**Kick-off memo: driverless pallet stacker, 1,000 kg**

Our customers run small factories where somebody on every shift does little but move pallets between line and store. They want a driverless pallet stacker: a self-guided forklift that fits aisles laid out for hand trucks. We plan 400 a year.

**Work**
- Carry 1,000 kg with its centre 600 mm from the face the pallet rests against, and raise the fork tops to at least 1,850 mm. The stands are open at floor level.
- Take open-bottomed pallets and cages up to 1,100 mm wide. Their two entries are 100 mm high and clear from 130 to 350 mm either side of the centreline.
- Travel at 1 m/s or more. Raise empty forks over the full height within 20 s.
- Run 6 hours on a charge. An hour's work is ten full lifts at full load and 1,200 m of travel.

**Site**
- Doors clear 2,100 mm. Length up to 1,850 mm, width 1,200 mm, turning radius 1,350 mm.
- Up to 850 kg with battery, because some stores are on upper floors.
- Goods 1,700 mm high line the routes. The truck must find its way over them, without floor markings.
- Floors are level, with ridges and dips of 3 mm.
- The charging stations exist: 48 V, 30 A, contacts 411 and 435 mm above the floor. They reach 40 to 120 mm out to the truck's left side, as seen from the forks looking along the truck.
- Indoors, dry, to ISO 3691-4.

**Money and means**
- Factory cost: €17,000. Dedicated tooling for the whole truck: €25,000.
- We build industrial trucks, mostly from steel. There is one welding bay, so distortion must be designed for and can't be fettled out afterwards.

---

### What 1,000 kg at 600 mm asks for

Each fork carries 4.9 kN. Gussets hold the pallet 29 mm off the fork's heel, so the heel sees 4.9 kN × 629 mm = 3.1 kN m. The other hard cases are full lift, where the mast's rollers are closest together, and an empty truck braking.

Lengths below run from the nose to the fork tips.

### Choosing a layout inside 850 kg and 2,100 mm

| Question | Rejected | Why it loses | Chosen |
|---|---|---|---|
| Balance | Counterweight | With the load 700 mm ahead of its axle, an 850 kg truck needs its own centre 820 mm behind it. The forks leave about 700 mm of body | Support legs |
| Legs | Outside the pallet | 1,100 mm plus two 106 mm legs is 1,312 mm | Legs under the forks |
| Mast | One stage | 1,769 mm of stroke plus a carriage that reaches 385 mm up is 2,154 mm | Two stages |
| Drive | Two driven wheels at the nose | The truck turns about them, and the fork tips sweep 1,505 mm | One steered drive wheel |
| Rams | One in the middle | It stands on 12 mm plate spanning 336 mm | Two, each on a leg |

The load wheels sit at 1,180 mm and the payload's centre at 1,089 mm. The load therefore stays 91 mm inside the wheelbase.

### Leg, wheel and fork in one 100 mm entry

The stack is 11 mm of ground clearance, a 55 mm leg, 7 mm of air and an 8 mm fork roof: 81 mm. An 80 mm wheel is taller than the roof's underside, so each fork has a window over it.

A solid fork could only be that 8 mm roof, and would see about 1,800 MPa. The fork is instead a channel, 160 × 65 mm, pressed from 8 mm plate. Alone it would work at 180 MPa at the heel. A 12 × 40 mm bar inside each wall brings this to about 85 MPa. The bars end at 1,000 mm, before the leg widens for its wheel.

### Lifting 2 m with 1 m rams

Two leaf chains run from the chassis over pulleys on the inner mast to the carriage, so the forks move twice as far as the rams. With 120 kg of carriage and 154 kg of inner mast (estimates), the rams push 2 × 1,120 × 9.81 + 154 × 9.81 = 23.5 kN, or 11.7 kN each. On 36 mm rods that is 11.5 MPa; the pack's relief valve opens at 15.

Buckling sets the rod. Taken as a bare 36 mm bar over the 2.28 m between its seats, it holds 33 kN; a 28 mm bar would hold 12. Ball seats at both ends keep frame errors from bending it.

The pump gives 8.3 L/min, so the rams rise at 68 mm/s and the empty forks at 136 mm/s. A check valve holds the load and each ram has a burst valve.

### Rollers and their tracks

The carriage rollers are 240 mm apart and the mast's are 237 mm apart at full lift. Each carries about 15 kN. On a 40 mm radius and 28 mm of contact this presses the track at about 700 MPa. S355 starts to yield under such a line of contact at about 1.8 × 355 = 640 MPa, so this stays open: the tracks need a harder steel or the rollers a wider spacing, and then a wear test. Bronze pads in the roller stubs take side load and are set in the finished mast, which absorbs welding error.

### One wheel that drives and steers

- **Traction:** 4 N m × 27 × 0.92 = 99 N m, or 943 N at the 210 mm wheel. Rolling a full truck at 2 % takes 343 N. At 3,000 rpm it runs at 1.2 m/s.
- **Steering:** if the wheel carried the whole truck and its share of payload, 8.2 kN, scrubbing at 0.8 on a 17.5 mm arm would take 115 N m. The motor, its 32:1 gearhead and the 84/18 gears give 170 N m. A four-point slewing bearing carries the unit.
- **Brake:** 7 N m × 27 stops the empty truck at up to 0.25 g. I estimate that it tips at 0.42 g with the forks down; a 10 N m brake would reach 0.35 g, which is too close. The traction drive holds the motor's braking to the same 7 N m. A full truck then brakes from 1.2 m/s in about 0.7 m, against 0.5 m with 10 N m, and the scanners' fields must cover that plus the way run before the brake bites. With the forks raised it tips below 0.25 g; a stop from 0.3 m/s should only rock it, which must be tested.

Rigid casters would lift the drive wheel off on a ridge. These swing 8 mm up and 4 mm down, pressed by 820 N each.

### Seeing, stopping and wiring

The navigation scanner stands on a column, its base at 1,872 mm. Two obstacle scanners look out above the bumper. They, the bumper and the stop buttons reach a two-channel safety controller.

Three motor cables hang in a free loop above the steered unit, and a dog stops it at 100° each way before they pull taut. The carriage's two 6 mm cables run over a sheave at 60 mm radius, kept tight by a spring.

### Pieces for 400 trucks a year

The tooling limit rules out large castings and injection-moulded covers.

| Family | Material | Process and what it asks |
|---|---|---|
| Chassis and carriage plates | S355 | Laser-cut, welded; precise seats bored or finished afterwards |
| Legs, top tie | S355 | Flame-cut, then milled where parts seat |
| Mast channels | S355 | Sawn; dowels space the outer pair for welding; straightened and gauged |
| Forks | S355 | Laser-cut, pressed to a channel |
| Ram rods; pistons | Hardened shaft steel; ductile iron | Ground and chromed; turned |
| Pulleys, steering gears | C45 | Turned; treads induction hardened; gears hobbed |
| Cover, deck | ABS | Vacuum formed on one-sided tools, trimmed |
| Guards, side panels, skirt | S235, DC01 | Laser-cut, bent or rolled |
| Fork tips; brush block | 6061-T6 | Milled; sawn from bar |

Bought complete: wheel gearbox, motors, slewing bearing, power pack, rollers, chains, casters (their springs are coiled to order), battery, scanners and controllers.

### Order of build and service

1. Weld the chassis and masts, straighten them, finish the drive plate's seats, paint.
2. Fit load wheels, casters, drive unit and steering motor.
3. Fit power pack and rams.
4. Slide the carriage into the inner mast from below, screw on its low tie, and lower both onto the rams. Fit top rollers and chains.
5. Fit electrics, battery, column, guards and bumper; then deck, cover and skirt.

The cover comes off with the deck in place. One caster shim comes out for each millimetre of drive tyre wear, three at most.

### Verdict on each target

| Target | Result |
|---|---|
| 1,000 kg at 600 mm | Met at the forks' heel: 85 MPa against a yield of 355. Open at the roller tracks, as above; track wear and weld fatigue to be tested |
| Fork tops 1,850 mm | Met: 2,081 mm |
| Pallet entries | Met: forks 81 mm high, from 155 to 315 mm off centre |
| 1 m/s | Met nose first: 1.2 m/s. Missed forks first: held to 0.3 m/s. With raised forks it creeps at 0.3 m/s too, as a stacker should |
| Lift in 20 s | Met: 15 s empty |
| 6 hours | Not shown. 2,112 Wh against about 320 W (lifts 110, travel 110 with half of it loaded, controls 100) gives 6.6 h, but only from a new battery run flat. Six hours take 91 % of it, which leaves little for ageing and reserve: a larger battery must be worked out, then tested |
| Length, width, door | Met: 1,666, 1,073 and 1,915 mm with the mast down |
| Turning radius | Met: about 1,190 mm |
| 850 kg | Met: 747 kg |
| Sight over 1,700 mm goods | Met: the scanner stands above 1,872 mm; a raised inner mast hides part of the rear view |
| 3 mm ridges and dips | Met for the drive wheel with both load wheels level: the casters give way by 8 mm and need 6. With one load wheel on a ridge and the other in a dip, a caster can need 10, so the drive wheel and its brake can lose the floor: missed. With the drive wheel on a ridge and a caster in a dip, that caster hangs 2 mm clear. The casters need at least 10 mm both ways, and the base plate more ground clearance at its corners, which would otherwise touch a ridge first; springs, grip and the lean with a raised load to be worked out and tested |
| Charging stations | Met: poles on the left at 411 and 435 mm, on a 60 mm block that brings them to 60 mm inside the bumper. Flat on the side panel they would lie 120 mm inside it, the station's whole reach, and the station would have to overhang it. The block leaves up to 120 − 60 = 60 mm of air; docking to be tested |
| ISO 3691-4 | Missed toward the forks until safety scanners cover that side; open just ahead of the bumper, as below; the rest to be tested |
| €17,000; €25,000 tooling | Not costed; parts, labour and tools must be priced before release. Welded plate, pressed forks and one-sided cover tools serve them; rear scanners add cost |
| No fettling after welding | Missed: the masts are straightened. Jigs and weld sequence must be worked out to keep them true without it |

The trade-offs are mine. No safety scanner looks toward the forks, hence 0.3 m/s that way. That can still crush someone: safety scanners must cover the full width of truck and load there, as 1 m/s forks first needs too; their place has to be worked out. A wedge 40 mm deep ahead of the bumper is unseen, which stays open: the scanners must be moved or joined by another that sees it. The wheelbase is a narrow triangle, so speed in curves is held to 0.04 g sideways.

### Blind behind the forks, unsure on ridges

The model that follows still lacks the rear scanners, and the longer caster travel with the base plate's added clearance. Both hold up its release, and so do the other points left open above.

design.py (build123d, millimetres) builds the pieces and their assembly, and ends with product, the parts list, where each made piece names the folder of its shop programs. Its other words: bodies: what moves as one, the first standing still; joins: how the copies of a body hold; joints: a tree, each at 0 in the pose drawn; stops: copies that meet at the end of a range; couples: gears, screws, belts and cables; rolls: how it runs on the floor; springs: their two ends; cables: drawn only; order: each copy with the way it comes from, and how far; show: about six seconds of the product at work; along: threaded on before the wire is fixed; carries: the load of its use; yearly: how many are made in a year; spec: the ratings, loads, sizes and flows of such a product; drives: what moves each axis; tools: tool points with their payload. Part 1 of 7:

FILE: design.py
"""Driverless pallet stacker, 1,000 kg. x runs from the nose to the fork tips, z is up, -y is the near side."""

import math
from collections import namedtuple
from functools import cache

from build123d import *


# Envelope and axes
LENGTH, WIDTH, HEIGHT = 1666, 1073, 1915
CLEARANCE = 11
STEER_X, LOAD_X = 190, 1180
STEER_RANGE = 95
FORK_LOW, FORK_STROKE, FORK_UP = 81, 2000, 1034
MAST_STROKE, MAST_UP = FORK_STROKE / 2, FORK_UP / 2
PAYLOAD, LOAD_CENTRE = 1000, 600
SIDES = (-1, 1)

# Outline of the body: a wide front arc, two corner arcs and two nearly parallel sides
COVER_X, SEAM_X, HALF_BODY = 30, 262, 410
FRONT_R, FRONT_TURN, BLEND, CORNER_R, SIDE_TURN = 1100, 16, 6, 135, 87
SEAM_GAP = 0.5

# Cover, skirt and trim
COVER_T, COVER_Z0, COVER_Z1, COVER_FRONT_Z1 = 4, 345, 1208, 1198
SCOOP_Z, SCOOP_DEPTH, SCOOP_RAMP, SCOOP_FLAT, SCOOP_HALF, SCOOP_RISE = 500, 10, 70, 160, 215, 60
NECK_INSET, NECK_LEAN, SHOULDER_FRONT, SHOULDER_CORNER, SHOULDER_SIDE = 6.6, 4, 20, 30, 17
COVER_SCREW_X, COVER_SCREW_Z = 235, (676, 1103, 1164)
SKIRT_T, SKIRT_Z0, SKIRT_FRONT_Z, SKIRT_REAR_Z, SKIRT_CUT_X, SKIRT_SCREW_Z = 1.5, 178, 357, 424, 150, (305, 400)
TRIM_T, TRIM_INSET, TRIM_FRONT_Z, TRIM_NOTCH_Z, TRIM_REAR_Z, TRIM_NOTCH = 1.5, 5, 1186, 1163, 1205, 250
TRIM_SCREW_RUN, TRIM_SCREW_Z = 285, 1190
PANEL_T, PANEL_Z0, PANEL_SCREW_Y, PANEL_SCREW_Z = 3, 239, 392, (300, 760, 1190)

# Deck; places on it are (up the slope, across)
DECK_X, DECK_Z, DECK_TILT, DECK_T = 34, 1200, 17.5, 3
DECK_RISE, DECK_WEDGE, DECK_CORNER = 15, 8, 30
DECK_RIM = ((0, 0), (0.4, 1.5), (0.72, 4.5), (0.92, 9.5), (1, 16))  # share of the height, inset
FASCIA_T, FASCIA_INSET = 2, 20
STOP_AT, BUTTONS_AT, SOCKET_AT = (176, 338), ((168, 278), (112, 236), (105, 200)), (165, -190)
STOP_GUARD_T, STOP_GUARD_L, STOP_GUARD_W, STOP_GUARD_H = 1.5, 66, 32, 24
ISOLATOR_AT, ISOLATOR_FLANGE, ISOLATOR_T, ISOLATOR_HOLE, ISOLATOR_SCREWS, ISOLATOR_L = (165, 215), 60, 4, 50, 24, 56
CHARGE_AT = (122, 290)
DECK_SCREW_U, DECK_SCREW_Y = 204, (-305, -170, 170, 305)
BUTTON_HOLE = 22.5  # IEC 60947-5-1 panel hole
KEY_NOTCH_W, KEY_NOTCH_OVER = 3.3, 24.3  # IEC 60947-5-1 key notch
COLLAR_T, STOP_WELL = 1.5, 40  # a stop button, made for panels of 1 to 6, clamps 5: collar, guard and fascia; its nut lies in a well of the deck
SCREEN_U, SCREEN_HALF, SCREEN_LEAN, SCREEN_FACE, SCREEN_TOP, SCREEN_WALL = 36, 150, 17.5, 225, 26, 2
SCREEN_FEET = [(u, y) for u in (66, 122) for y in (-130, 130)]
SCREEN_LEAD = (119, 0)
DISPLAY_W, DISPLAY_H, DISPLAY_UP, DISPLAY_DEPTH, DISPLAY_RIM = 250, 126, 128, 22, 13

# Bumper, floor guard and obstacle scanners
BUMPER_CORNERS = ((0, 165), (100, 470), (190, WIDTH / 2))
BUMPER_END, BUMPER_DEPTH, BUMPER_H, BUMPER_R = 400, 33, 32, 40
BUMPER_CAP_L, BUMPER_CAP_W, BUMPER_CAP_H, BUMPER_PLUG = 80, 20, 12, 8
GUARD_T, GUARD_TOP, GUARD_LEDGE, GUARD_END, GUARD_RETURN, GUARD_SCREW_Z = 3, 116, 15, 246, 418, 95
NOSE_GUARD_TOP, NOSE_POST_Y, WING_POSTS, APRON_Y, APRON_Z = 176, 120, (50, 262), 130, 124
APRON_END = (140, 345)  # behind the scanner's line of sight past the nose
POST, POST_H = 20, 80
SCANNER_AT, SCANNER, SCANNER_Z, SCANNER_BODY, SCANNER_H = (195, 450), 60, 86, 44, 86
ROOF_T, ROOF_Z, ROOF_W, ROOF_EYE, ROOF_EYE_AT = 5, 186, 84, 7, (24, 30)
BLOCK_AT, BLOCK_L, BLOCK_W, BLOCK_H = (325, 455), 130, 80, 50

# Chassis
BASE_T, BASE_TOP, BASE_INSET, BUMPER_SCREW_INSET, DRIVE_HOLE = 12, 31, 15, 25, 264
BASE_Z = BASE_TOP - BASE_T  # its corners drop 15 before a caster meets its stop; the legs set the ground clearance
TOOL_WAY = 50  # the boring bar's way through base plate and far leg to the gear motor's bore
LEG_T, LEG_W, LEG_HEAD_W, LEG_HEAD_X, LEG_TIP = 55, 106, 114, 1020, 1360
LEG_ROOT, LEG_IN, TONGUE_X, TONGUE_W = 290, 168, 114, 40
LEG_TOP = CLEARANCE + LEG_T
OVAL_X, OVAL_L, OVAL_W = 1292, 100, 76
WEB_T, INNER_WEB_Y, INNER_WEB_X, OUTER_WEB_X = 12, 187, (120, 310), 190
PLATE_Z, PLATE_T, PLATE_REAR, PLATE_BORE = 295, 20, 325, 196
PLATE_TOP = PLATE_Z + PLATE_T
BULKHEAD_T, BULKHEAD_HALF, ARCH_HALF, ARCH_Z = 8, 406, 125, 348
WING_Z, WING_W, RAIL_T, RAIL_LEG, RAIL_Z0, RAIL_Z1 = 460, 40, 5, 38, 325, 1173
BRACKET_T, WHEEL_GUARD_T, WHEEL_GUARD_HALF, WHEEL_GUARD_SCREWS = 12, 3, 165, (-80, 80)
TRAY_Z, TRAY_T, TRAY_HALF, TRAY_X, TRAY_DROP = 690, 6, 216, 84, 80

# Wheels
LOAD_D, LOAD_W, LOAD_PIN, LOAD_SPACER, WHEEL_POCKET_R = 80, 70, 20, 4, 11
KEEPER_T, KEEPER_W, KEEPER_SPAN = 3, 24, 18
CASTER_AT, CASTER_D, CASTER_W, CASTER_TRAIL, CASTER_H, CASTER_PLATE, CASTER_HOLES = (200, 295), 100, 40, 30, 140, 112, 46
CASTER_ROOM, CASTER_ARM, CASTER_TAIL, CASTER_PIVOT, CASTER_PIN, CASTER_EYE = 86, 58, 28, 10, 8, 14
CASTER_SWING = 2 * math.degrees(math.asin((CASTER_EYE - CASTER_PIN) / 4 / CASTER_TAIL))
CASTER_BIAS = 2  # degrees by which the eyes are set off their pin
CASTER_RANGE = [s * CASTER_SWING - CASTER_BIAS for s in SIDES]  # 8 mm up and 4 down at the wheel
SHIM_T, SHIMS = 1, 6  # 3 to 9 set each caster's arm level on the welded chassis; one comes out for each millimetre that the drive tyre wears, 3 at most
Spring = namedtuple("Spring", "wire outer coils free fitted")
CASTER_SPRING, CASTER_SPRING_Y = Spring(4.2, 24, 7, 61, 54), 34  # two press each caster down with 820 N, and with 1,750 N at its stop
WHEEL_D, WHEEL_W, WHEEL_PCD = 210, 70, 74

# Drive unit and steering
HELICAL, BEVEL, COUNTER_Y = 4.5, 6, 65
CASE_Z, CASE_R, GEAR_Z, NECK_TOP = 216, 124, 246, 316
MODULE, RING_TEETH, PINION_TEETH, GEAR_W, BACKLASH = 3, 84, 18, 20, 0.15
PINION_Y = MODULE * (RING_TEETH + PINION_TEETH) / 2
PINION_HUB, PINION_L, STEER_SHAFT, STEER_KEY = 38, 44, 20, 6  # DIN 6885 key 6 x 6
SLEW_BORE, SLEW_RACE, SLEW_D, SLEW_H, SLEW_STEP, SLEW_SEAT = 140, 190, 240, 30, 2, 3
SLEW_INNER_PCD, SLEW_OUTER_PCD = 160, 220
SLEW_Z = GEAR_Z + GEAR_W
NIP_HALF, NIP_Y, NIP_Z, NIP_R, NIP_TAB, NIP_SCREWS = 38, 127, 240, 131, (28, 215), [(s * 16, 224) for s in SIDES]  # the guard round the pinion
DOG_T, DOG_R, DOG_W, DOG_SCREW, STEER_STOP, STEER_STOP_Y = 12, 146, 24, (-95, 50), STEER_RANGE + 5, 132
VANE_T, VANE_R, STRAIGHT_Y, STRAIGHT_Z = 3, (49, 88), -72, 360
MOTOR_FRAME, MOTOR_PCD, MOTOR_PILOT, MOTOR_L, MOTOR_SHAFT, BRAKE_L, ENCODER_L = 100, 115, 95, 175, 19, 42, 28
GEARHEAD, GEARHEAD_PCD, GEARHEAD_PILOT, GEARHEAD_L, SERVO, SERVO_L = 90, 100, 62, 105, 60, 125

# Mast; heights are those of the lowered mast
MAST_FRONT, CHANNEL_H = 290, 47
TRACK, CHANNEL_T = 80, 15
CHANNEL_W = TRACK + 2 * CHANNEL_T
MAST_X, MAST_REAR = MAST_FRONT + CHANNEL_W / 2, MAST_FRONT + CHANNEL_W
OUTER_Y, OUTER_TOP = 400, 1327
DOWEL_D, DOWEL_L, DOWEL_Y, DOWEL_Z = 8, 40, OUTER_Y - CHANNEL_T / 2, (500, 870, 1230)  # they set the outer channels' spacing for welding
DOWEL_SEAT, DOWEL_HOLE, DOWEL_SLOT = DOWEL_D - 0.02, DOWEL_D + 0.2, 14
BAY_HALF, BAY_Y, BAY_R = 35, OUTER_Y - CHANNEL_H - 3, 20  # the base plate's bays under the mast
INNER_Y, INNER_TOP, INWARD_Z, OUTWARD_Z = 303, 1383, LEG_TOP + 5, BASE_TOP + 3
TOE_Y, TOP_TIE_T, WEB_HOLE = INNER_Y - CHANNEL_H, 35, (28, 925)
TIE_BEVEL, TIE_LAND = 6, 3  # double bevel of the top tie's butt welds
LOW_TIE_T, LOW_TIE_H, LOW_TIE_HALF, LOW_TIE_SCREW = 10, 50, 348, 31
TIE_Z = INNER_TOP - TOP_TIE_T
ROLLER_D, ROLLER_BORE, ROLLER_W, ROLLER_RACE, ROLLER_GAP = 79.5, 40, 30, 56, 2
FOOT_ROLLER_Z, TOP_ROLLER_Z, FORK_ROLLER_Z = 58, 1295, (112, 352)
STUB_SPIGOT, STUB_COLLAR, FOOT_SPIGOT, STUB_PRESS, STUB_BEVEL, STUB_LEAD = 36, 50, 25, 0.04, 7, 0.6  # H7/r6 seats
THRUST_D, THRUST_PITCH, THRUST_T, THRUST_KEY, THRUST_LOCK, THRUST_LOCK_L = 24, 1.5, 16, 6, 12, 30
THRUST_PLAY = 0.75  # a side at the drawn spacing; each pad screws 1 in or 3 out, and is set to leave 0.5 at the tightest place of the stroke
PAD_W, PAD_TOP, PAD_FOOT, PAD_T, PAD_Z = 70, 1379, 1326, 8, 1356  # kept short for the top roller
EYE_D, EYE_BORE, EYE_T, EYE_UP, EYE_FOOT = 72, 50, 12, 35, 36

# Rams and chains
RAM_Y, ROD_D, TUBE_D, TUBE_T = 196, 36, 55, 5
ROD_GROUND, CHROME = ROD_D - 0.08, 20  # f7 with its 20 um of chrome
# Each ram is a strut between two ball seats, so the frames' errors and the mast's play bend no rod; it carries 11.7 kN and would buckle at 46
SEAT_D, SEAT_BORE, SEAT_MOUTH, SEAT_T, SEAT_CONE, BALL_BORE, BALL_R, SEAT_H = 30, 19, 28, 6.2, 120, 17, 22, 8.5  # DIN 6319 forms D and C
SEAT_POCKET, SEAT_SUNK = SEAT_D + 0.2, 4
SEAT_RISE = SEAT_H - SEAT_SUNK
Shoulder = namedtuple("Shoulder", "d length thread thread_l head head_h key")
RAM_PIN, STAY_PIN = Shoulder(16, 40, 12, 18, 24, 11, 8), Shoulder(10, 20, 8, 13, 16, 7, 5)  # ISO 7379; they keep the ram captive and clamp nothing
STAY_T, STAY_W, STAY_UP, STAY_FLOAT, STAY_WASHER = 15, 40, 3, 5, (10.5, 30, 2.5)
FOOT_H, FOOT_PLUG, PORT_H, PISTON_L, ROD_SEAT = 65, 5, 44, 70, 10
HEAD_D, HEAD_L, HEAD_SOCKET, GLAND_THREAD, GLAND_PILOT, GLAND_IN, GLAND_OUT = 65, 80, 8, 58, 54, 54, 16
BUSH_D, BUSH_L, BUSH_FLANGE_D, BUSH_FLANGE = 44, 40, 52, 4
RAM_Z = LEG_TOP + SEAT_RISE
PISTON_Z = RAM_Z + FOOT_H + FOOT_PLUG
GLAND_Z = PISTON_Z + PISTON_L + MAST_STROKE + BUSH_FLANGE
HEAD_Z = GLAND_Z + GLAND_IN - HEAD_L
ROD_Z = PISTON_Z + PISTON_L - ROD_SEAT
PORT_THREAD, PORT_STUD, PORT_SEAT, BLEED_Z = 14, 12, 24, 16  # ISO 9974 ports
ADAPTOR_L, UNION_THREAD, UNION_GRIP, FITTING_L = 18, 14, 8, 48  # ISO 8434-1 24 degree cones, size 8L
TEE_T, TEE_W, TEE_H, TEE_INLET, TEE_OUTLETS, TEE_SCREWS, TEE_SPOT = 30, 100, 80, 27, (-20, 20), (-35, 35), 1
CHAIN_Y, CHAIN_D, LOOM_Y, LOOM_D, LOOM_APART = 126, 12, 56, 6, 14
PULLEY_Z, PULLEY_D, TREAD_D, TREAD_W, PULLEY_W, PULLEY_PIN = 1250, 90, 74, 20, 34, 25
TREAD_CORNER = 1  # the radius between the hardened tread and its flanges
CHAIN_R = (TREAD_D + CHAIN_D) / 2
SHEAVE_X, SHEAVE_D, LOOM_R = 360, 130, 10 * LOOM_D
GUIDE_Z, SLIDER_T, SLIDER_W, SLIDER_H, SLIDER_NUT, SLIDER_TRAVEL = 800, 25, 50, 40, 4, (-15, 25)  # the loom's tensioner
LOOM_SPRING, LOOM_WAY = Spring(1.4, 12.4, 26, 115, 80), (-90, 1150)  # 20 N on each cable
CLEVIS, CLEVIS_SLOT, CLEVIS_BACK, CLEVIS_END, CLEVIS_SCREWS = 60, 38, 26, 28, 17
ANCHOR_H = 55
SPLIT_HOLE, SPLIT_D, SPLIT_EYE, SPLIT_L, SPLIT_GRIP, SPLIT_Z = 3.2, 2.9, 5.8, 20, 14, -33.5  # ISO 1234 split pin under each anchor's lower nut

# Carriage and forks; heights are those of the lowered forks
HEEL_X, CARRIAGE_T, CARRIAGE_HALF, CARRIAGE_TOP, BACKREST_T, BACKREST_TOP = 460, 25, 370, 330, 10, 560
CARRIAGE_X = HEEL_X - CARRIAGE_T
CHEEK_Y, CHEEK_T, CHEEK_LOBE = 234, 20, 33
STUB_OUT = INNER_Y - CHANNEL_T - ROLLER_GAP - ROLLER_W - CHEEK_Y - CHEEK_T
FOOT_STUB_OUT = OUTER_Y - INNER_Y - 2 * CHANNEL_T - ROLLER_GAP - ROLLER_W
CARRIER_T, CARRIER_H, CARRIER_SCREWS = FOOT_STUB_OUT - STUB_OUT, 80, [(s * 28, z) for s in SIDES for z in (-34, 14)]
HEEL_BAR_T, HEEL_BAR_RIB = 20, 25
LUG_X, LUG_W, LUG_Z, LUG_T, WIRE_LUG_W, WIRE_LUG_T = 370, 40, 130, 20, 20, 10
FORK_Y, FORK_L, FORK_W, FORK_H, FORK_T, FORK_BEND = 235, 1119, 160, 65, 8, 15
FORK_FOOT, FORK_END = FORK_LOW - FORK_H, HEEL_X + FORK_L
FORK_BAR_T, FORK_BAR_H, FORK_BAR_END, CONDUIT_D, CONDUIT_T, CONDUIT_END = 12, 40, 1000, 10, 2, 1480
WINDOW_L, WINDOW_W, WINDOW_R = 160, 110, 40
FORK_SLOT_X, FORK_SLOT_Y, FORK_SLOT_L, FORK_SLOT_W = (120, 895), 46, 60, 20
GUSSET_L, GUSSET_KNEE, GUSSET_TOP = 29, 115, 205
GUSSET_T = 15
TIP_L, TIP_H, TIP_NOSE, TIP_WALL, TIP_TONGUE, TIP_TONGUE_W, TIP_ROOF, TIP_EDGE = LENGTH - FORK_END, 60, 116, 12, 60, 92, 20, 10
TIP_SCREWS = [(x, y) for x in (-42, -18) for y in (-34, 34)]
TIP_SENSOR_Y, TIP_SENSOR_Z = (-30, 0, 30), -38
SENSOR_D, SENSOR_L, SENSOR_NUT, SENSOR_GAP = 12, 55, 4, 2.5
FLAP_Y, FLAP_Z, FLAP_T, FLAP_L, FLAP_REACH, FLAP_REST, HINGE, HINGE_L, FLAP_PIN = 110, 165, 3, 130, 14, 20, 20, 44, 8
SPRING_DROP, SPRING_D, SPRING_SEAT = 25, 10, 6
FLAP_SPRING = Spring(1, SPRING_D, 11, 48, SPRING_SEAT + HINGE / 2 + FLAP_REACH / math.cos(math.radians(FLAP_REST)) + (SPRING_DROP - SPRING_D / 2) * math.tan(math.radians(FLAP_REST)))
FLAP_SENSOR_X, FLAP_SENSOR_Z, FLAP_SENSOR_GAP, FLAP_LEAD_Y, SENSOR_LUG, SENSOR_LUG_T, SENSOR_LUG_Y = 475, 100, 2, 14, 25, 10, 60
PALLET_CAMERA_Z, PALLET_CAMERA_T, JUNCTION_Z, JUNCTION_W, JUNCTION_H, JUNCTION_T, JUNCTION_GLAND = 60, 20, 150, 64, 44, 34, 12

# Sensor column and head
COLUMN, COLUMN_T, COLUMN_Z0, COLUMN_Z1 = 60, 4, 1135, 1848
COLUMN_X = SEAM_X - COLUMN / 2
EAR_W, EAR_T, EAR_L, EAR_SCREWS = 30, 8, 120, (20, 100)
BOX_X, BOX_HALF, BOX_Z0, BOX_Z1, BOX_T, BOX_END_T, BOX_BACK_T = 88, 75, 1585, 1872, 2, 8, 3
BOX_REAR = SEAM_X - COLUMN
BOX_PLAY = 0.3  # a side, so that the coated shell goes over the head's coated plates
BOX_SCREW_X, BOX_LEAD_Z = (112, 182), 1760
LIDAR_X, LIDAR, LIDAR_HOLES = 145, 62, 24
SIGNAL_Z, SPOT_Z, SPOT_W, SPOT_H, SPOT_L = 1560, 1624, 92, 78, 54
YOKE_H, YOKE_REACH, SPOT_PIVOT = 24, 56, 36
SPOT_TILT = 22  # the spot falls 4 m ahead; with its two screws slack the lamp tilts from level to 35 degrees
SPOT_GLAND, SPOT_LEAD_Z = 10, SPOT_Z + YOKE_REACH * math.tan(math.radians(SPOT_TILT))  # its lead runs free from the gland through a wide grommet
FACE_SCREW_Z = (1732, 1782)  # two screws blank the seat of an optional camera
ARM_T, ARM_W, ARM_DROP, ARM_X0, ARM_KNEE, ARM_X1, ARM_SCREW_X = 4, 70, 24, 0, 112, 160, 142
CAMERA_X, CAMERA_W, CAMERA_H, CAMERA_DEPTH, CAMERA_SCREWS, SOUNDER_X = 15, 170, 25, 30, 22, 72
AERIAL_X, AERIAL_Z, CAGE_X0, CAGE_Z0, CAGE_Z1, CAGE_OUT = 186, 1704, 150, 1682, 1806, 28

# Supply and electrics
BATTERY_X, BATTERY_HALF, BATTERY_L, BATTERY_H = 173, 175, 166, 250
BATTERY_SCREWS = [(BATTERY_X + x, y) for x in (-60, 60) for y in (-188, 188)]
PACK_AT, PACK_Z, PACK_BLOCK, PACK_SIDES, PACK_FLANGE, PACK_PORT_X, TANK_D = (187, -295), 565, 60, (-45, 38), 8, 160, 146
TANK_Z, TANK_REACH, FILLER_AT = (-245, -36), 123, (-52, 95)  # filled with 4.2 L, of which the rams draw 2.04; 85 mm of oil stay in it at full lift
PACK_SCREWS = [(a * 53, b * 20) for a in SIDES for b in SIDES]
HOSE_Y, HOSE_D, HOSE_BEND, SCANNER_WAY, BUMPER_WAY, BUMPER_LEAD_Z = -153, 12, 54, (122, 336), (60, 80), 47
HOSE_HOLE, LEAD_HOLE, COLUMN_HOLE, BRUSH_HOLE, NOSE_HOLE = 28, 22, 25, 16, 12
MOTOR_CLIP, LOOP_Y, BUNDLE_D, CLIP_BAND, CLIP_W, CLIP_EAR = (100, 70), -134, 20, 1.5, 12, 5.5
BRUSH_X, BRUSH_Z, BRUSH_L, BRUSH_H, BRUSH_POLES, BRUSH_LEAD_X, BRUSH_LEAD_Y, BRUSH_WAY = 320, 423, 112, 52, 12, 280, -362, -365
BRUSH_OUT, BRUSH_BLOCK_L, BRUSH_BLOCK_H = 60, 108, 50  # the block brings the poles to 60 inside the bumper; the station reaches 40 to 120
BOARD_PANEL_T, ELECTRICS_Z0, ELECTRICS_Z1, ELECTRICS_FOOT, ELECTRICS_Y = 6, 955, 1125, 350, (-350, 224, 364)
ELECTRICS_X = SEAM_X - BOARD_PANEL_T
ELECTRICS_TAB = (-205, 821)
ELECTRICS_SCREWS = [(-340, 835), (-340, 1115), (-70, 1115), (-70, 965), (354, 1115), (234, 360), (354, 360), (354, 900)]
BOARD_AT, BOARD_W, BOARD_H, BOARD_T, BOARD_EDGE, BOARD_POST = (-70, 1040), 140, 100, 1.6, 5, 8
ENCODER_AT, ENCODER_EARS, ENCODER_H, HOME_AT, SWITCH_POST_H, SWITCH_UP = (380, -60), 34, 54, (380, 103), 70, 55
Unit = namedtuple("Unit", "y z width height depth sockets")
UNITS = {  # on the electrical panel, with their sockets row by row
    "Charge contactor": Unit(-300, 1083, 54, 52, 55, "fuse brush coil"),
    "Main contactor": Unit(-300, 999, 54, 56, 60, "in out coil"),
    "Fuse holder": Unit(-245, 1040, 36, 120, 35, "isolator battery charge"),
    "Precharge unit": Unit(-174, 999, 62, 56, 55, "line coil"),
    "Distribution block": Unit(-262, 885, 96, 100, 40, "contactor switched live brush precharge converter steering pump+ minus traction+ traction- pump-"),
    "Converter": Unit(-186, 1083, 72, 52, 35, "in out"),
    "Safety controller": Unit(58, 1040, 96, 130, 70, "stop-1 forks stop-2 reset-1 computer reset-2 contactor supply pump precharge steering traction scanner-1 speed scanner-2 straight angle mast bumper height"),
    "Navigation computer": Unit(192, 1040, 156, 130, 58, "pendant display camera safety supply network board battery drives"),
    "Network client": Unit(312, 1040, 62, 126, 45, "aerial-1 aerial-2 computer scanner supply carriage"),
    "Pump controller": Unit(288, 835, 110, 150, 48, "plus minus bus motor+ motor- next valve stop"),
    "Steering drive": Unit(288, 655, 100, 130, 42, "supply stop bus encoder motor next repeat"),
    "Traction drive": Unit(294, 470, 104, 160, 50, "plus minus bus motor brake stop encoder repeat"),
}
BOARD_PLUGS = ("supply button-1 button-2 spot sounder button-3 button-4".split(), "charge signal-1 signal-2 safety computer network bus".split())  # upper and lower row
PLUG_STEP, PLUG_ROW = 17, 36

# ISO metric fasteners: coarse pitch, medium clearance hole; head across and high
PITCH = {3: 0.5, 4: 0.7, 5: 0.8, 6: 1, 8: 1.25, 10: 1.5, 12: 1.75, 16: 2}
CLEAR = {3: 3.4, 4: 4.5, 5: 5.5, 6: 6.6, 8: 9, 10: 11, 12: 13.5, 16: 17.5}
CAP_HEAD = {3: 5.5, 4: 7, 5: 8.5, 6: 10, 8: 13, 10: 16, 12: 18}
BUTTON_HEAD = {3: (5.7, 1.65), 4: (7.6, 2.2), 5: (9.5, 2.75), 6: (10.5, 3.3)}
HEXAGON = {4: (7, 3.2), 5: (8, 4.7), 12: (18, 10.8), 16: (24, 10)}
WELD_NUT = {3: (7.5, 3, 4.5), 4: (9, 3.5, 6)}  # DIN 929: across flats, height, hole in the sheet
SINK = 2.24
RING_PRESS = 0.02  # N7 seats for outer rings that turn
BEARINGS = {"6204": (20, 28.6, 47, 14), "6205": (25, 33.6, 52, 15)}  # bore, inner ring, outside, width

X, Y, Z = Vector(1, 0, 0), Vector(0, 1, 0), Vector(0, 0, 1)
CUT = Mode.SUBTRACT


# ---------------------------------------------------------------- sketches and features

def sin(angle):
    return math.sin(math.radians(angle))


def cos(angle):
    return math.cos(math.radians(angle))


def tan(angle):
    return math.tan(math.radians(angle))


def outline(points, plane=Plane.XY):
    """A closed sketch through the points; a third number rounds that corner."""
    area = sum(a[0] * b[1] - b[0] * a[1] for a, b in zip(points, [*points[1:], points[0]]))
    with BuildSketch(plane) as sketch:
        Polygon(*[p[:2] for p in (points if area > 0 else points[::-1])], align=None)
        for u, v, radius in (p for p in points if len(p) > 2 and p[2]):
            fillet(sketch.vertices().sort_by_distance((u, v, 0))[0], radius)
    return sketch.sketch


def rectangle(u0, u1, v0, v1, radius=0):
    return [(u0, v0, radius), (u1, v0, radius), (u1, v1, radius), (u0, v1, radius)]


def across_v(half):
    """The half outline and its mirror image in the first axis."""
    return [*half, *[(u, -v, *r) for u, v, *r in half[::-1]]]


def across_u(half):
    return [*half, *[(-u, v, *r) for u, v, *r in half[::-1]]]


def circle_of(pcd, count, start=0):
    return [(pcd / 2 * cos(start + 360 * k / count), pcd / 2 * sin(start + 360 * k / count)) for k in range(count)]


def square_of(half):
    return [(a * half, b * half) for a in SIDES for b in SIDES]


def parallel(points, distance):
    """The line that runs at a distance to the left of the points."""
    ways = [(Vector(*b[:2]) - Vector(*a[:2])).normalized() for a, b in zip(points, points[1:])]
    lefts = [Z.cross(w) for w in (ways[0], *ways, ways[-1])]
    moved = [Vector(*p[:2]) + (a + b) * (distance / (1 + a.dot(b))) for p, a, b in zip(points, lefts, lefts[1:])]
    return [(p.X, p.Y) for p in moved]


def strip(points, thickness, radius, plane=Plane.XY):
    """The section of a sheet that lies to the left of the points and is bent with that inner radius at each."""
    turns = [0, *[(b[0] - a[0]) * (c[1] - b[1]) - (b[1] - a[1]) * (c[0] - b[0]) for a, b, c in zip(points, points[1:], points[2:])], 0]
    near = [(*p, t and radius + thickness * (t > 0)) for p, t in zip(points, turns)]
    far = [(*p, t and radius + thickness * (t < 0)) for p, t in zip(parallel(points, thickness), turns)]
    return outline(near + far[::-1], plane)


def prism(points, thickness, plane=Plane.XY, mode=Mode.ADD):
    extrude(outline(points, plane), thickness, dir=plane.z_dir, mode=mode)


def slab(x0, x1, y0, y1, z0, z1, radius=0, mode=Mode.ADD):
    prism(rectangle(x0, x1, y0, y1, radius), z1 - z0, Plane.XY.offset(z0), mode)


def rod(at, along, d, length, mode=Mode.ADD):
    with Locations(Plane(at, z_dir=along)):
        Cylinder(d / 2, length, align=(Align.CENTER, Align.CENTER, Align.MIN), mode=mode)


def hexagon(z, flats, height, mode=Mode.ADD):
    prism(circle_of(flats / cos(30), 6), height, Plane.XY.offset(z), mode)


def turned(profile, at=(0, 0, 0), along=Z, mode=Mode.ADD):
    """A body of revolution from its (radius, height) profile."""
    frame = Plane(at, z_dir=along)
    revolve(outline(profile, Plane(at, x_dir=frame.x_dir, z_dir=-frame.y_dir)), Axis(at, along), mode=mode)


def sleeve(bore, outside, z0, z1, edge=0, mouth=0):
    """The profile of a ring, with its outer edges and the mouths of its bore chamfered."""
    wall = lambda r, c: [(r + c, z0), (r, z0 + abs(c)), (r, z1 - abs(c)), (r + c, z1)] if c else [(r, z0), (r, z1)]
    return wall(outside / 2, -edge) + wall(bore / 2, mouth)[::-1]


Drilled = namedtuple("Drilled", "at along d depth thread pitch sink ream blind", defaults=(0, 0, 0, False, False))


def passing(at, along, screw, depth, sunk=False):
    return Drilled(Vector(at), along, CLEAR[screw], depth, sink=SINK * screw * sunk)


def tapped(at, along, screw, length, blind=False, pitch=0):
    pitch = pitch or PITCH[screw]
    return Drilled(Vector(at), along, screw, length + 3 * pitch * blind, length, pitch, blind=blind)


def drill(holes):
    for hole in holes:
        rod(hole.at, hole.along, hole.d, hole.thread or hole.depth, CUT)
        if hole.blind:
            r = (hole.d - hole.pitch) / 2
            turned([(0, 0), (r, 0), (r, hole.depth), (0, hole.depth + r / tan(59))], hole.at, hole.along, CUT)
        if hole.sink:
            turned([(0, 0), (hole.sink / 2, 0), (0, hole.sink / 2)], hole.at, hole.along, CUT)


def threads(holes):
    return [{"male": False, "d": h.d, "pitch": h.pitch, "from": h.at, "to": h.at + h.along * h.thread} for h in holes if h.thread]


def gear_outline(teeth):
    """Involute teeth of 20 degrees; one points along +x."""
    pitch = MODULE * teeth / 2
    base, tip, root = pitch * cos(20), pitch + MODULE, pitch - 1.25 * MODULE
    involute = lambda a: math.tan(a) - a
    half = lambda r: (math.pi * MODULE / 2 - BACKLASH) / (2 * pitch) + involute(math.radians(20)) - involute(math.acos(min(base / r, 1)))
    polar = lambda r, a: (r * math.cos(a), r * math.sin(a))
    start, step = root + 0.55 * MODULE, 2 * math.pi / teeth
    toe, foot = half(start) + 0.16 * MODULE / root, half(start) + 0.33 * MODULE / root
    radii = [start + (tip - start) * k / 5 for k in range(6)]
    with BuildSketch() as sketch:
        with BuildLine():
            for a in (k * step for k in range(teeth)):
                for s in SIDES:
                    Spline(polar(root, a + s * foot), polar(root + 0.12 * MODULE, a + s * toe), *[polar(r, a + s * half(r)) for r in radii])
                ThreePointArc(polar(tip, a - half(tip)), polar(tip, a), polar(tip, a + half(tip)))
                ThreePointArc(polar(root, a + foot), polar(root, a + step / 2), polar(root, a + step - foot))
        make_face()
    return sketch.sketch


def facing(at, way):
    return Plane(at, z_dir=way).location


def upright(x):
    """Stands a plate across the truck, from x toward the forks."""
    return Plane.YZ.offset(x).location


def lengthwise(side, y, thickness):
    """Stands a plate along the truck, from y outward."""
    return Plane.XZ.offset(y if side < 0 else -y - thickness).location


def outward(side, x, y, z):
    """A frame on that side whose z points out of the truck and whose y points up."""
    return Plane((x, side * y, z), x_dir=X * -side, z_dir=Y * side).location


def about_face(side):
    return Rot(0, 0, 90 + 90 * side)


# ---------------------------------------------------------------- outline of the body

FRONT_RUN = FRONT_R * math.radians(FRONT_TURN)
SIDE_RUN = FRONT_RUN + BLEND + CORNER_R * math.radians(SIDE_TURN - FRONT_TURN)


def skin(run, inset=0):
    """The point that lies that far round the body from the middle of the nose, and inset from its face."""
    x, y, a, left = COVER_X, 0, 0, abs(run)
    for length, radius in ((FRONT_RUN, FRONT_R), (BLEND, 0), (SIDE_RUN - FRONT_RUN - BLEND, CORNER_R), (math.inf, 0)):
        step = min(left, length)
        b = a + (step / radius if radius else 0)
        x += radius * (math.cos(a) - math.cos(b)) if radius else step * math.sin(a)
        y += radius * (math.sin(b) - math.sin(a)) if radius else step * math.cos(a)
        a, left = b, left - step
    return Vector(x + inset * math.cos(a), math.copysign(y - inset * math.sin(a), run))


def inward(run):
    return skin(run, 1) - skin(run)


def side_run(x):
    return SIDE_RUN + (x - skin(SIDE_RUN).X) / sin(SIDE_TURN)


END_RUN, SCREW_RUN = side_run(SEAM_X - SEAM_GAP), side_run(COVER_SCREW_X)


def skin_line(inset, end):
    for s in SIDES:
        Line(skin(s * FRONT_RUN, inset), skin(s * (FRONT_RUN + BLEND), inset))
        ThreePointArc(*[skin(s * run, inset) for run in (FRONT_RUN + BLEND, (FRONT_RUN + SIDE_RUN) / 2, SIDE_RUN)])
        Line(skin(s * SIDE_RUN, inset), skin(s * end, inset))
    ThreePointArc(*[skin(run, inset) for run in (-FRONT_RUN, 0, FRONT_RUN)])


def skin_area(inset):
    with BuildSketch() as sketch:
        with BuildLine():
            skin_line(inset, END_RUN)
            Line(skin(-END_RUN, inset), skin(END_RUN, inset))
        make_face()
    return sketch.sketch


def skin_band(inset, thickness, z):
    with BuildSketch(Plane.XY.offset(z)) as sketch:
        with BuildLine():
            skin_line(inset, END_RUN)
            skin_line(inset + thickness, END_RUN)
            for s in SIDES:
                Line(skin(s * END_RUN, inset), skin(s * END_RUN, inset + thickness))
        make_face()
    return sketch.sketch


def skin_holes(run, heights, inset, screw, thickness):
    return [passing(skin(s * run, inset) + Z * z, inward(s * run), screw, thickness) for s in SIDES for z in heights]


# ---------------------------------------------------------------- covers

NOTCH_START, NOTCH_END = skin(SCOOP_HALF, TRIM_INSET), skin(TRIM_NOTCH, TRIM_INSET)


def trim_foot(run):
    at = skin(abs(run), TRIM_INSET)
    if abs(run) < TRIM_NOTCH:
        return TRIM_FRONT_Z + (TRIM_NOTCH_Z - TRIM_FRONT_Z) * max(at.Y - NOTCH_START.Y, 0) / (NOTCH_END.Y - NOTCH_START.Y)
    return TRIM_NOTCH_Z + (TRIM_REAR_Z - TRIM_NOTCH_Z) * min((at.X - NOTCH_END.X) / (SEAM_X - NOTCH_END.X), 1)


def trim_top(x):
    return DECK_Z + (x - DECK_X) * tan(DECK_TILT) - SEAM_GAP


def cover_section(run):
    """(height, inset) up the cover's face: the scoop in its front, and the shoulder and neck under the trim."""
    run = abs(run)
    share = lambda a, b: min(max((run - a) / (b - a), 0), 1)
    edge = share(SCOOP_FLAT, SCOOP_HALF)
    depth, foot = SCOOP_DEPTH * (1 - edge * edge * (3 - 2 * edge)), SCOOP_Z + SCOOP_RISE * edge ** 2
    shoulder = SHOULDER_FRONT + (SHOULDER_CORNER - SHOULDER_FRONT) * share(SCOOP_HALF, TRIM_NOTCH) + (SHOULDER_SIDE - SHOULDER_CORNER) * share(TRIM_NOTCH, SIDE_RUN)
    return [(COVER_Z0, 0), (foot, 0), (foot + SCOOP_RAMP / 3, depth * 0.6), (foot + SCOOP_RAMP, depth),
            (trim_foot(run) - shoulder, depth * 0.3), (trim_foot(run) - 1, NECK_INSET), (COVER_Z1, NECK_INSET + NECK_LEAN * (1 - share(SCOOP_HALF, TRIM_NOTCH)))]


def cover_point(run, row, wall):
    section = cover_section(run)
    z, inset = section[row]
    slopes = [math.atan2(b[1] - a[1], b[0] - a[0]) for a, b in zip(section, section[1:])]
    lean = (slopes[row - 1] + slopes[row]) / 2 if 0 < row < len(slopes) else 0
    return skin(run, inset + wall) + Z * (z - wall * math.tan(lean))


def cover_row(row, wall, rear=SEAM_X - SEAM_GAP, lift=0):
    end = side_run(rear - (cover_section(END_RUN)[row][1] + wall) * cos(SIDE_TURN))
    breaks = (SCOOP_FLAT, SCOOP_HALF, TRIM_NOTCH, FRONT_RUN + BLEND, SIDE_RUN, end)
    breaks = [-run for run in breaks[::-1]] + list(breaks)
    return [Edge.make_spline([cover_point(a + (b - a) * k / 8, row, wall) + Z * lift for k in range(9)], parameters=list(range(9))) for a, b in zip(breaks, breaks[1:])]


COVER_ROWS = range(len(cover_section(0)))
COVER_NOTCH = across_u([(NOTCH_START.Y, COVER_FRONT_Z1, 10), (2 * NOTCH_END.Y - NOTCH_START.Y, 2 * COVER_Z1 - COVER_FRONT_Z1)])
COVER_HOLES = skin_holes(SCREW_RUN, (SKIRT_SCREW_Z[1], *COVER_SCREW_Z), -1, 5, COVER_T + 2) + skin_holes(TRIM_SCREW_RUN, [TRIM_SCREW_Z], NECK_INSET - 1, 4, COVER_T + 2)


@cache
def make_cover():
    """Its neck is trimmed to end below the deck's rim, so that it comes off with the deck in place."""
    rows = [(cover_row(row, 0), cover_row(row, COVER_T)) for row in COVER_ROWS]
    sections = [Wire([*face, Edge.make_line(face[-1] @ 1, back[-1] @ 1), *back[::-1], Edge.make_line(back[0] @ 0, face[0] @ 0)]) for face, back in rows]
    with BuildPart() as part:
        add(Solid.make_loft(sections, ruled=True))
        prism(COVER_NOTCH, SEAM_X, Plane.YZ, CUT)
        drill(COVER_HOLES)
    return part.part


SKIRT_INSET = -SKIRT_T - 0.02
SKIRT_HOLES = skin_holes(SCREW_RUN, SKIRT_SCREW_Z, SKIRT_INSET, 5, SKIRT_T)


def skirt_top(x):
    return SKIRT_FRONT_Z + (SKIRT_REAR_Z - SKIRT_FRONT_Z) * (x - COVER_X) / (SEAM_X - COVER_X)


def skirt_foot(x):
    return SKIRT_Z0 + (PANEL_Z0 - SKIRT_Z0) * max(x - SKIRT_CUT_X, 0) / (SEAM_X - SKIRT_CUT_X)


@cache
def make_skirt():
    with BuildPart() as part:
        extrude(skin_band(SKIRT_INSET, SKIRT_T, 0), 2 * SKIRT_REAR_Z, dir=Z)
        prism([(0, SKIRT_Z0), (SKIRT_CUT_X, SKIRT_Z0), (SEAM_X, PANEL_Z0), (SEAM_X, SKIRT_REAR_Z), (0, skirt_top(0))], WIDTH, Plane.XZ.offset(-WIDTH / 2), Mode.INTERSECT)
        drill(SKIRT_HOLES)
    return part.part


TRIM_HOLES = skin_holes(TRIM_SCREW_RUN, [TRIM_SCREW_Z], TRIM_INSET - 1, 4, TRIM_T + 2)


@cache
def make_trim():
    profile = [(COVER_X, TRIM_NOTCH_Z), (NOTCH_END.X, TRIM_NOTCH_Z), (SEAM_X, TRIM_REAR_Z), (SEAM_X, trim_top(SEAM_X)), (COVER_X, trim_top(COVER_X))]
    with BuildPart() as part:
        extrude(skin_band(TRIM_INSET, TRIM_T, TRIM_NOTCH_Z - 1), OUTER_TOP - TRIM_NOTCH_Z, dir=Z)
        prism(profile, WIDTH, Plane.XZ.offset(-WIDTH / 2), Mode.INTERSECT)
        prism(across_u([(NOTCH_END.Y, TRIM_NOTCH_Z - 1), (NOTCH_END.Y, TRIM_NOTCH_Z), (NOTCH_START.Y, TRIM_FRONT_Z)]), SEAM_X, Plane.YZ, CUT)
        drill(TRIM_HOLES)
    return part.part


DECK_BASE = Pos(DECK_X, 0, DECK_Z) * Rot(0, -DECK_TILT, 0)
DECK_FACE = Pos(0, 0, DECK_RISE) * Rot(0, -DECK_WEDGE, 0)
DECK_TOP = DECK_BASE * DECK_FACE
FASCIA_TOP = DECK_TOP * Pos(0, 0, FASCIA_T)
DECK_SLOPE = DECK_TILT + DECK_WEDGE
NOTCH_U = (BOX_REAR - 3 - DECK_TOP.position.X) / cos(DECK_SLOPE) - 2
NOTCH_HALF, NOTCH_R = COLUMN / 2 + 3, 6
CONTROLS = [*[(u, s * y) for s in SIDES for u, y in BUTTONS_AT], SOCKET_AT, CHARGE_AT]
STOPS = [(STOP_AT[0], s * STOP_AT[1]) for s in SIDES]
STOP_WELLS = [(at, STOP_WELL) for at in STOPS]
ISOLATOR_SEATS = [(ISOLATOR_AT[0] + u, ISOLATOR_AT[1] + y) for u, y in square_of(ISOLATOR_SCREWS)]
DECK_BORES = [(at, BUTTON_HOLE) for at in (*CONTROLS, SCREEN_LEAD)] + [(ISOLATOR_AT, ISOLATOR_HOLE)]
DECK_SCREW_HOLES = [((DECK_SCREW_U, y), CLEAR[5]) for y in DECK_SCREW_Y] + [(at, CLEAR[5]) for at in SCREEN_FEET] + [(at, CLEAR[4]) for at in ISOLATOR_SEATS]


def deck_rim(inset):
    """The deck's outline in its base plane, as eight stretches of points."""
    radius, last = DECK_CORNER - inset, side_run(SEAM_X - 3 - DECK_CORNER)
    centre = skin(last, TRIM_INSET + DECK_CORNER)
    corner = [centre + Vector(-cos(a), sin(a)) * radius for a in (SIDE_TURN + (180 - SIDE_TURN) * k / 6 for k in range(7))]
    along = lambda a, b, n: [skin(a + (b - a) * k / n, TRIM_INSET + inset) for k in range(n + 1)]
    half = [along(FRONT_RUN, SIDE_RUN, 10), along(SIDE_RUN, last, 1), corner]
    other = [[Vector(p.X, -p.Y) for p in points[::-1]] for points in half[::-1]]
    stretches = [along(-FRONT_RUN, FRONT_RUN, 10), *half, [corner[-1], other[0][0]], *other]
    return [[Vector((p.X - DECK_X) / cos(DECK_TILT), p.Y) for p in points] for points in stretches]


def deck_body(wall, below=0):
    height = lambda u: DECK_RISE + u * tan(DECK_WEDGE) - wall / cos(DECK_WEDGE)
    rim = [(share, inset + wall * (1 - share ** 4 / 2)) for share, inset in DECK_RIM]
    sections = [Wire([Edge.make_spline([p + Z * (share * height(p.X) - below * (share == 0)) for p in points], parameters=list(range(len(points))))
                      for points in deck_rim(inset)]) for share, inset in rim]
    return Solid.make_loft(sections)


def keyed_hole(u, y, thickness):
    rod((u, y, 0), Z, BUTTON_HOLE, thickness, CUT)
    slab(u, u + KEY_NOTCH_OVER - BUTTON_HOLE / 2, y - KEY_NOTCH_W / 2, y + KEY_NOTCH_W / 2, 0, thickness, mode=CUT)


def deck_cutouts(plane, depth, wells=()):
    for at, d in (*DECK_BORES, *DECK_SCREW_HOLES, *wells):
        rod(plane.from_local_coords((*at, 2)), -plane.z_dir, d, 8, CUT)
    prism(rectangle(NOTCH_U, 2 * NOTCH_U, -NOTCH_HALF, NOTCH_HALF, NOTCH_R), depth, plane.offset(2 - depth), CUT)


@cache
def make_deck():
    with BuildPart() as part:
        add(deck_body(0))
        add(deck_body(DECK_T, below=1), mode=CUT)
        deck_cutouts(Plane(DECK_FACE), 80, STOP_WELLS)
    return part.part


@cache
def make_fascia():
    with BuildPart() as part:
        with BuildSketch():
            with BuildLine():
                for points in deck_rim(FASCIA_INSET):
                    points = [Vector(p.X / cos(DECK_WEDGE), p.Y) for p in points]
                    for k in range(0, len(points) - 2, 2):
                        ThreePointArc(*points[k:k + 3])
                    if len(points) == 2:
                        Line(*points)
            make_face()
        extrude(amount=FASCIA_T, dir=Z)
        deck_cutouts(Plane.XY, 8)
        for at in STOPS:
            keyed_hole(*at, FASCIA_T)
    return part.part


@cache
def make_stop_guard():
    half, wide = STOP_GUARD_L / 2, STOP_GUARD_W / 2
    with BuildPart() as part:
        extrude(strip([(-half, STOP_GUARD_H), (-half, 0), (half, 0), (half, STOP_GUARD_H)], STOP_GUARD_T, STOP_GUARD_T, Plane.XZ.offset(-wide)), STOP_GUARD_W, dir=-Y)
        prism(across_u([(wide, 0), (wide, STOP_GUARD_H, 8)]), STOP_GUARD_L, Plane.YZ.offset(-half), Mode.INTERSECT)
        keyed_hole(0, 0, STOP_GUARD_T)
    return part.part


SCREEN_AT = Pos((FASCIA_TOP * Pos(SCREEN_U, 0, 0)).position)
SCREEN_TILT = Rot(0, SCREEN_LEAN, 0)
SCREEN_FLOOR = Plane(SCREEN_AT.inverse() * FASCIA_TOP)
SCREEN_FRONT = Plane((0, 0, DISPLAY_UP), x_dir=-Y, z_dir=-X)
SCREEN_REAR, SCREEN_BEND = SCREEN_FACE * sin(SCREEN_LEAN) + SCREEN_TOP, 2 * SCREEN_WALL
SCREEN_CROWN = (SCREEN_TILT * Pos(SCREEN_BEND, 0, SCREEN_FACE)).position
DISPLAY_SCREWS = [(a * (DISPLAY_W + DISPLAY_RIM) / 2, b * (DISPLAY_H - DISPLAY_RIM) / 2) for a in SIDES for b in SIDES]
DISPLAY_HOLES = [Drilled(SCREEN_FRONT.from_local_coords(at), X, WELD_NUT[3][2], SCREEN_WALL) for at in DISPLAY_SCREWS]
SCREEN_FOOT_HOLES = [Drilled(SCREEN_FLOOR.from_local_coords(at), SCREEN_FLOOR.z_dir, WELD_NUT[4][2], SCREEN_WALL) for at in SCREEN_FEET]

@cache
def make_screen_front():
    """Built with its face upright."""
    rear = [(SCREEN_TILT.inverse() * Pos(SCREEN_REAR, 0, z)).position for z in (SCREEN_REAR * tan(DECK_SLOPE), SCREEN_CROWN.Z)]
    wing = [(0, SCREEN_BEND), (SCREEN_BEND, SCREEN_BEND), *[(p.X, p.Z) for p in rear], (SCREEN_BEND, SCREEN_FACE), (0, SCREEN_FACE)]
    line = [(SCREEN_REAR, SCREEN_HALF), (0, SCREEN_HALF), (0, -SCREEN_HALF), (SCREEN_REAR, -SCREEN_HALF)]
    with BuildPart() as part:
        extrude(strip(line, SCREEN_WALL, SCREEN_WALL), 2 * SCREEN_FACE, dir=Z)
        prism(wing, WIDTH, Plane.XZ.offset(-WIDTH / 2), Mode.INTERSECT)
        prism(rectangle(-DISPLAY_W / 2 - 0.5, DISPLAY_W / 2 + 0.5, -DISPLAY_H / 2 - 0.5, DISPLAY_H / 2 + 0.5, 2), SCREEN_WALL, SCREEN_FRONT.offset(-SCREEN_WALL), CUT)
        drill(DISPLAY_HOLES)
    return part.part


@cache
def make_screen_back():
    toe, inside = 3 * SCREEN_BEND, SCREEN_HALF - SCREEN_WALL
    line = [(toe, toe * tan(DECK_SLOPE)), (SCREEN_REAR, SCREEN_REAR * tan(DECK_SLOPE)), (SCREEN_REAR, SCREEN_CROWN.Z), (SCREEN_CROWN.X - 1, SCREEN_CROWN.Z)]
    with BuildPart() as part:
        extrude(strip(line, SCREEN_WALL, SCREEN_WALL, Plane.XZ.offset(-inside)), 2 * inside, dir=-Y)
        for s in SIDES:
            prism([(SCREEN_CROWN.X - 1, s * (inside - 2)), (SCREEN_CROWN.X + 1, s * inside), (SCREEN_CROWN.X - 1, s * inside)], SCREEN_WALL, Plane.XY.offset(SCREEN_CROWN.Z - SCREEN_WALL), CUT)
        rod(SCREEN_FLOOR.from_local_coords(SCREEN_LEAD), SCREEN_FLOOR.z_dir, BUTTON_HOLE, SCREEN_WALL, CUT)
        drill(SCREEN_FOOT_HOLES)
    return part.part


EYE_Y = OUTER_Y - CHANNEL_T - CARRIER_T / 2
BRUSH_SCREWS = [(BRUSH_X + x, BRUSH_Z) for x in (-30, 45)]
BRUSH_LEADS = [Vector(BRUSH_LEAD_X, -HALF_BODY, BRUSH_Z + s * BRUSH_POLES) for s in SIDES]


def side_panel_holes(side):
    holes = [passing((MAST_REAR + PANEL_T, side * PANEL_SCREW_Y, z), -X, 5, PANEL_T) for z in PANEL_SCREW_Z]
    if side < 0:
        holes += [passing((x, -HALF_BODY, z), Y, 4, PANEL_T) for x, z in BRUSH_SCREWS]
    return holes


@cache
def make_side_panel(side):
    """Its top is slotted, so that it comes off past the lifting eye."""
    lip, shoulder, slot = INNER_Y + CHANNEL_H + 3, OUTER_TOP - PANEL_T, EYE_FOOT / 2 + 6
    with BuildPart() as part:
        rear = [(SEAM_X, -HALF_BODY), (MAST_REAR + PANEL_T, -HALF_BODY), (MAST_REAR + PANEL_T, -lip - 5)]
        extrude(strip(rear, PANEL_T, PANEL_T, Plane.XY.offset(PANEL_Z0)), shoulder - PANEL_T - PANEL_Z0, dir=Z)
        top = [(-lip, OUTER_TOP + PANEL_T), (-HALF_BODY, OUTER_TOP + PANEL_T), (-HALF_BODY, PANEL_Z0)]
        extrude(strip(top, PANEL_T, PANEL_T, Plane.YZ.offset(SEAM_X)), MAST_REAR - 2 * PANEL_T - SEAM_X, dir=X)
        slab(MAST_X - slot, MAST_X + slot, -EYE_Y - EYE_T, -INNER_Y, OUTER_TOP, OUTER_TOP + PANEL_T, 5, CUT)
        if side > 0:
            mirror(about=Plane.XZ, mode=Mode.REPLACE)
        else:
            for at in BRUSH_LEADS:
                rod(at, Y, NOSE_HOLE, PANEL_T, CUT)
        drill(side_panel_holes(side))
    return part.part


BRUSH_BLOCK_HOLES = [tapped((x - BRUSH_X, 0, z), way, 4, 10, blind=True) for x, _ in BRUSH_SCREWS for z, way in ((0, Z), (BRUSH_OUT, -Z))]
BRUSH_BLOCK_HOLES += [Drilled(Vector(BRUSH_LEAD_X - BRUSH_X, s * BRUSH_POLES), Z, NOSE_HOLE, BRUSH_OUT) for s in SIDES]


@cache
def make_brush_block():
    """Sawn from 60 x 50 bar; it holds the brush plate out from the side panel, and the plate's leads run through it."""
    with BuildPart() as part:
        prism(rectangle(-BRUSH_BLOCK_L / 2, BRUSH_BLOCK_L / 2, -BRUSH_BLOCK_H / 2, BRUSH_BLOCK_H / 2), BRUSH_OUT)
        drill(BRUSH_BLOCK_HOLES)
    return part.part


# ---------------------------------------------------------------- bumper and floor guard

BUMPER_LINE = across_v([(BUMPER_END, WIDTH / 2), *BUMPER_CORNERS[::-1]])
GUARD_LINE = parallel(BUMPER_LINE, BUMPER_DEPTH)[4:]  # the near half, from the nose back
WING_START, WING_END = Vector(*GUARD_LINE[0]), Vector(*GUARD_LINE[1])
WING_WAY, CORNER_WAY = (WING_END - WING_START).normalized(), (Vector(*GUARD_LINE[2]) - WING_END).normalized()
SCANNER_TURN = math.degrees(math.atan2(CORNER_WAY.X, -CORNER_WAY.Y))


def flipped(point, side):
    """A point or way of the near side, taken to that side."""
    return Vector(point.X, -side * point.Y, point.Z)


def bumper_screws():
    line = [Vector(*p) for p in parallel(BUMPER_LINE, BUMPER_SCREW_INSET)]
    return [a + (b - a) * share for a, b in zip(line, line[1:]) for share in ((0.15, 0.85) if (b - a).length > 150 else ())]


BUMPER_HOLES = [tapped(at, Z, 5, 13) for at in bumper_screws()]


@cache
def make_bumper():
    section = [(0, 0, 7), (0, 13), (2, 15), (0, 17), (0, BUMPER_H, 12), (BUMPER_DEPTH - SEAM_GAP, BUMPER_H, 2), (BUMPER_DEPTH - SEAM_GAP, 0)]
    with BuildPart() as part:
        with BuildLine() as path:
            FilletPolyline(*BUMPER_LINE, radius=BUMPER_R)
        sweep(outline(section, Plane((*BUMPER_LINE[0], 0), x_dir=-Y, z_dir=-X)), path=path.line)
        cap = [(BUMPER_END - BUMPER_CAP_L, BUMPER_H / 2), (BUMPER_END, BUMPER_H / 2), (BUMPER_END, BUMPER_H + BUMPER_CAP_H, 10), (BUMPER_END - BUMPER_CAP_L, BUMPER_H + BUMPER_CAP_H, 10)]
        for s in SIDES:
            prism(cap, BUMPER_CAP_W, Plane(lengthwise(s, WIDTH / 2 - BUMPER_DEPTH + SEAM_GAP, BUMPER_CAP_W)))
        for at in (at for at in bumper_screws() if at.X < BUMPER_END - BUMPER_CAP_L):
            rod(at + Z * BUMPER_H, -Z, BUMPER_PLUG, 1.5, CUT)
        drill(BUMPER_HOLES)
    return part.part


def wing_seats(side):
    """Where the guard's screws enter it, and the way in."""
    return [(flipped(WING_START + WING_WAY * run, side) + Z * GUARD_SCREW_Z, flipped(Z.cross(WING_WAY), side)) for run in WING_POSTS]


NOSE_SEATS = [(Vector(BUMPER_DEPTH, s * NOSE_POST_Y, GUARD_SCREW_Z), X) for s in SIDES]
GUARD_SEATS = [*wing_seats(-1), *wing_seats(1), *NOSE_SEATS]
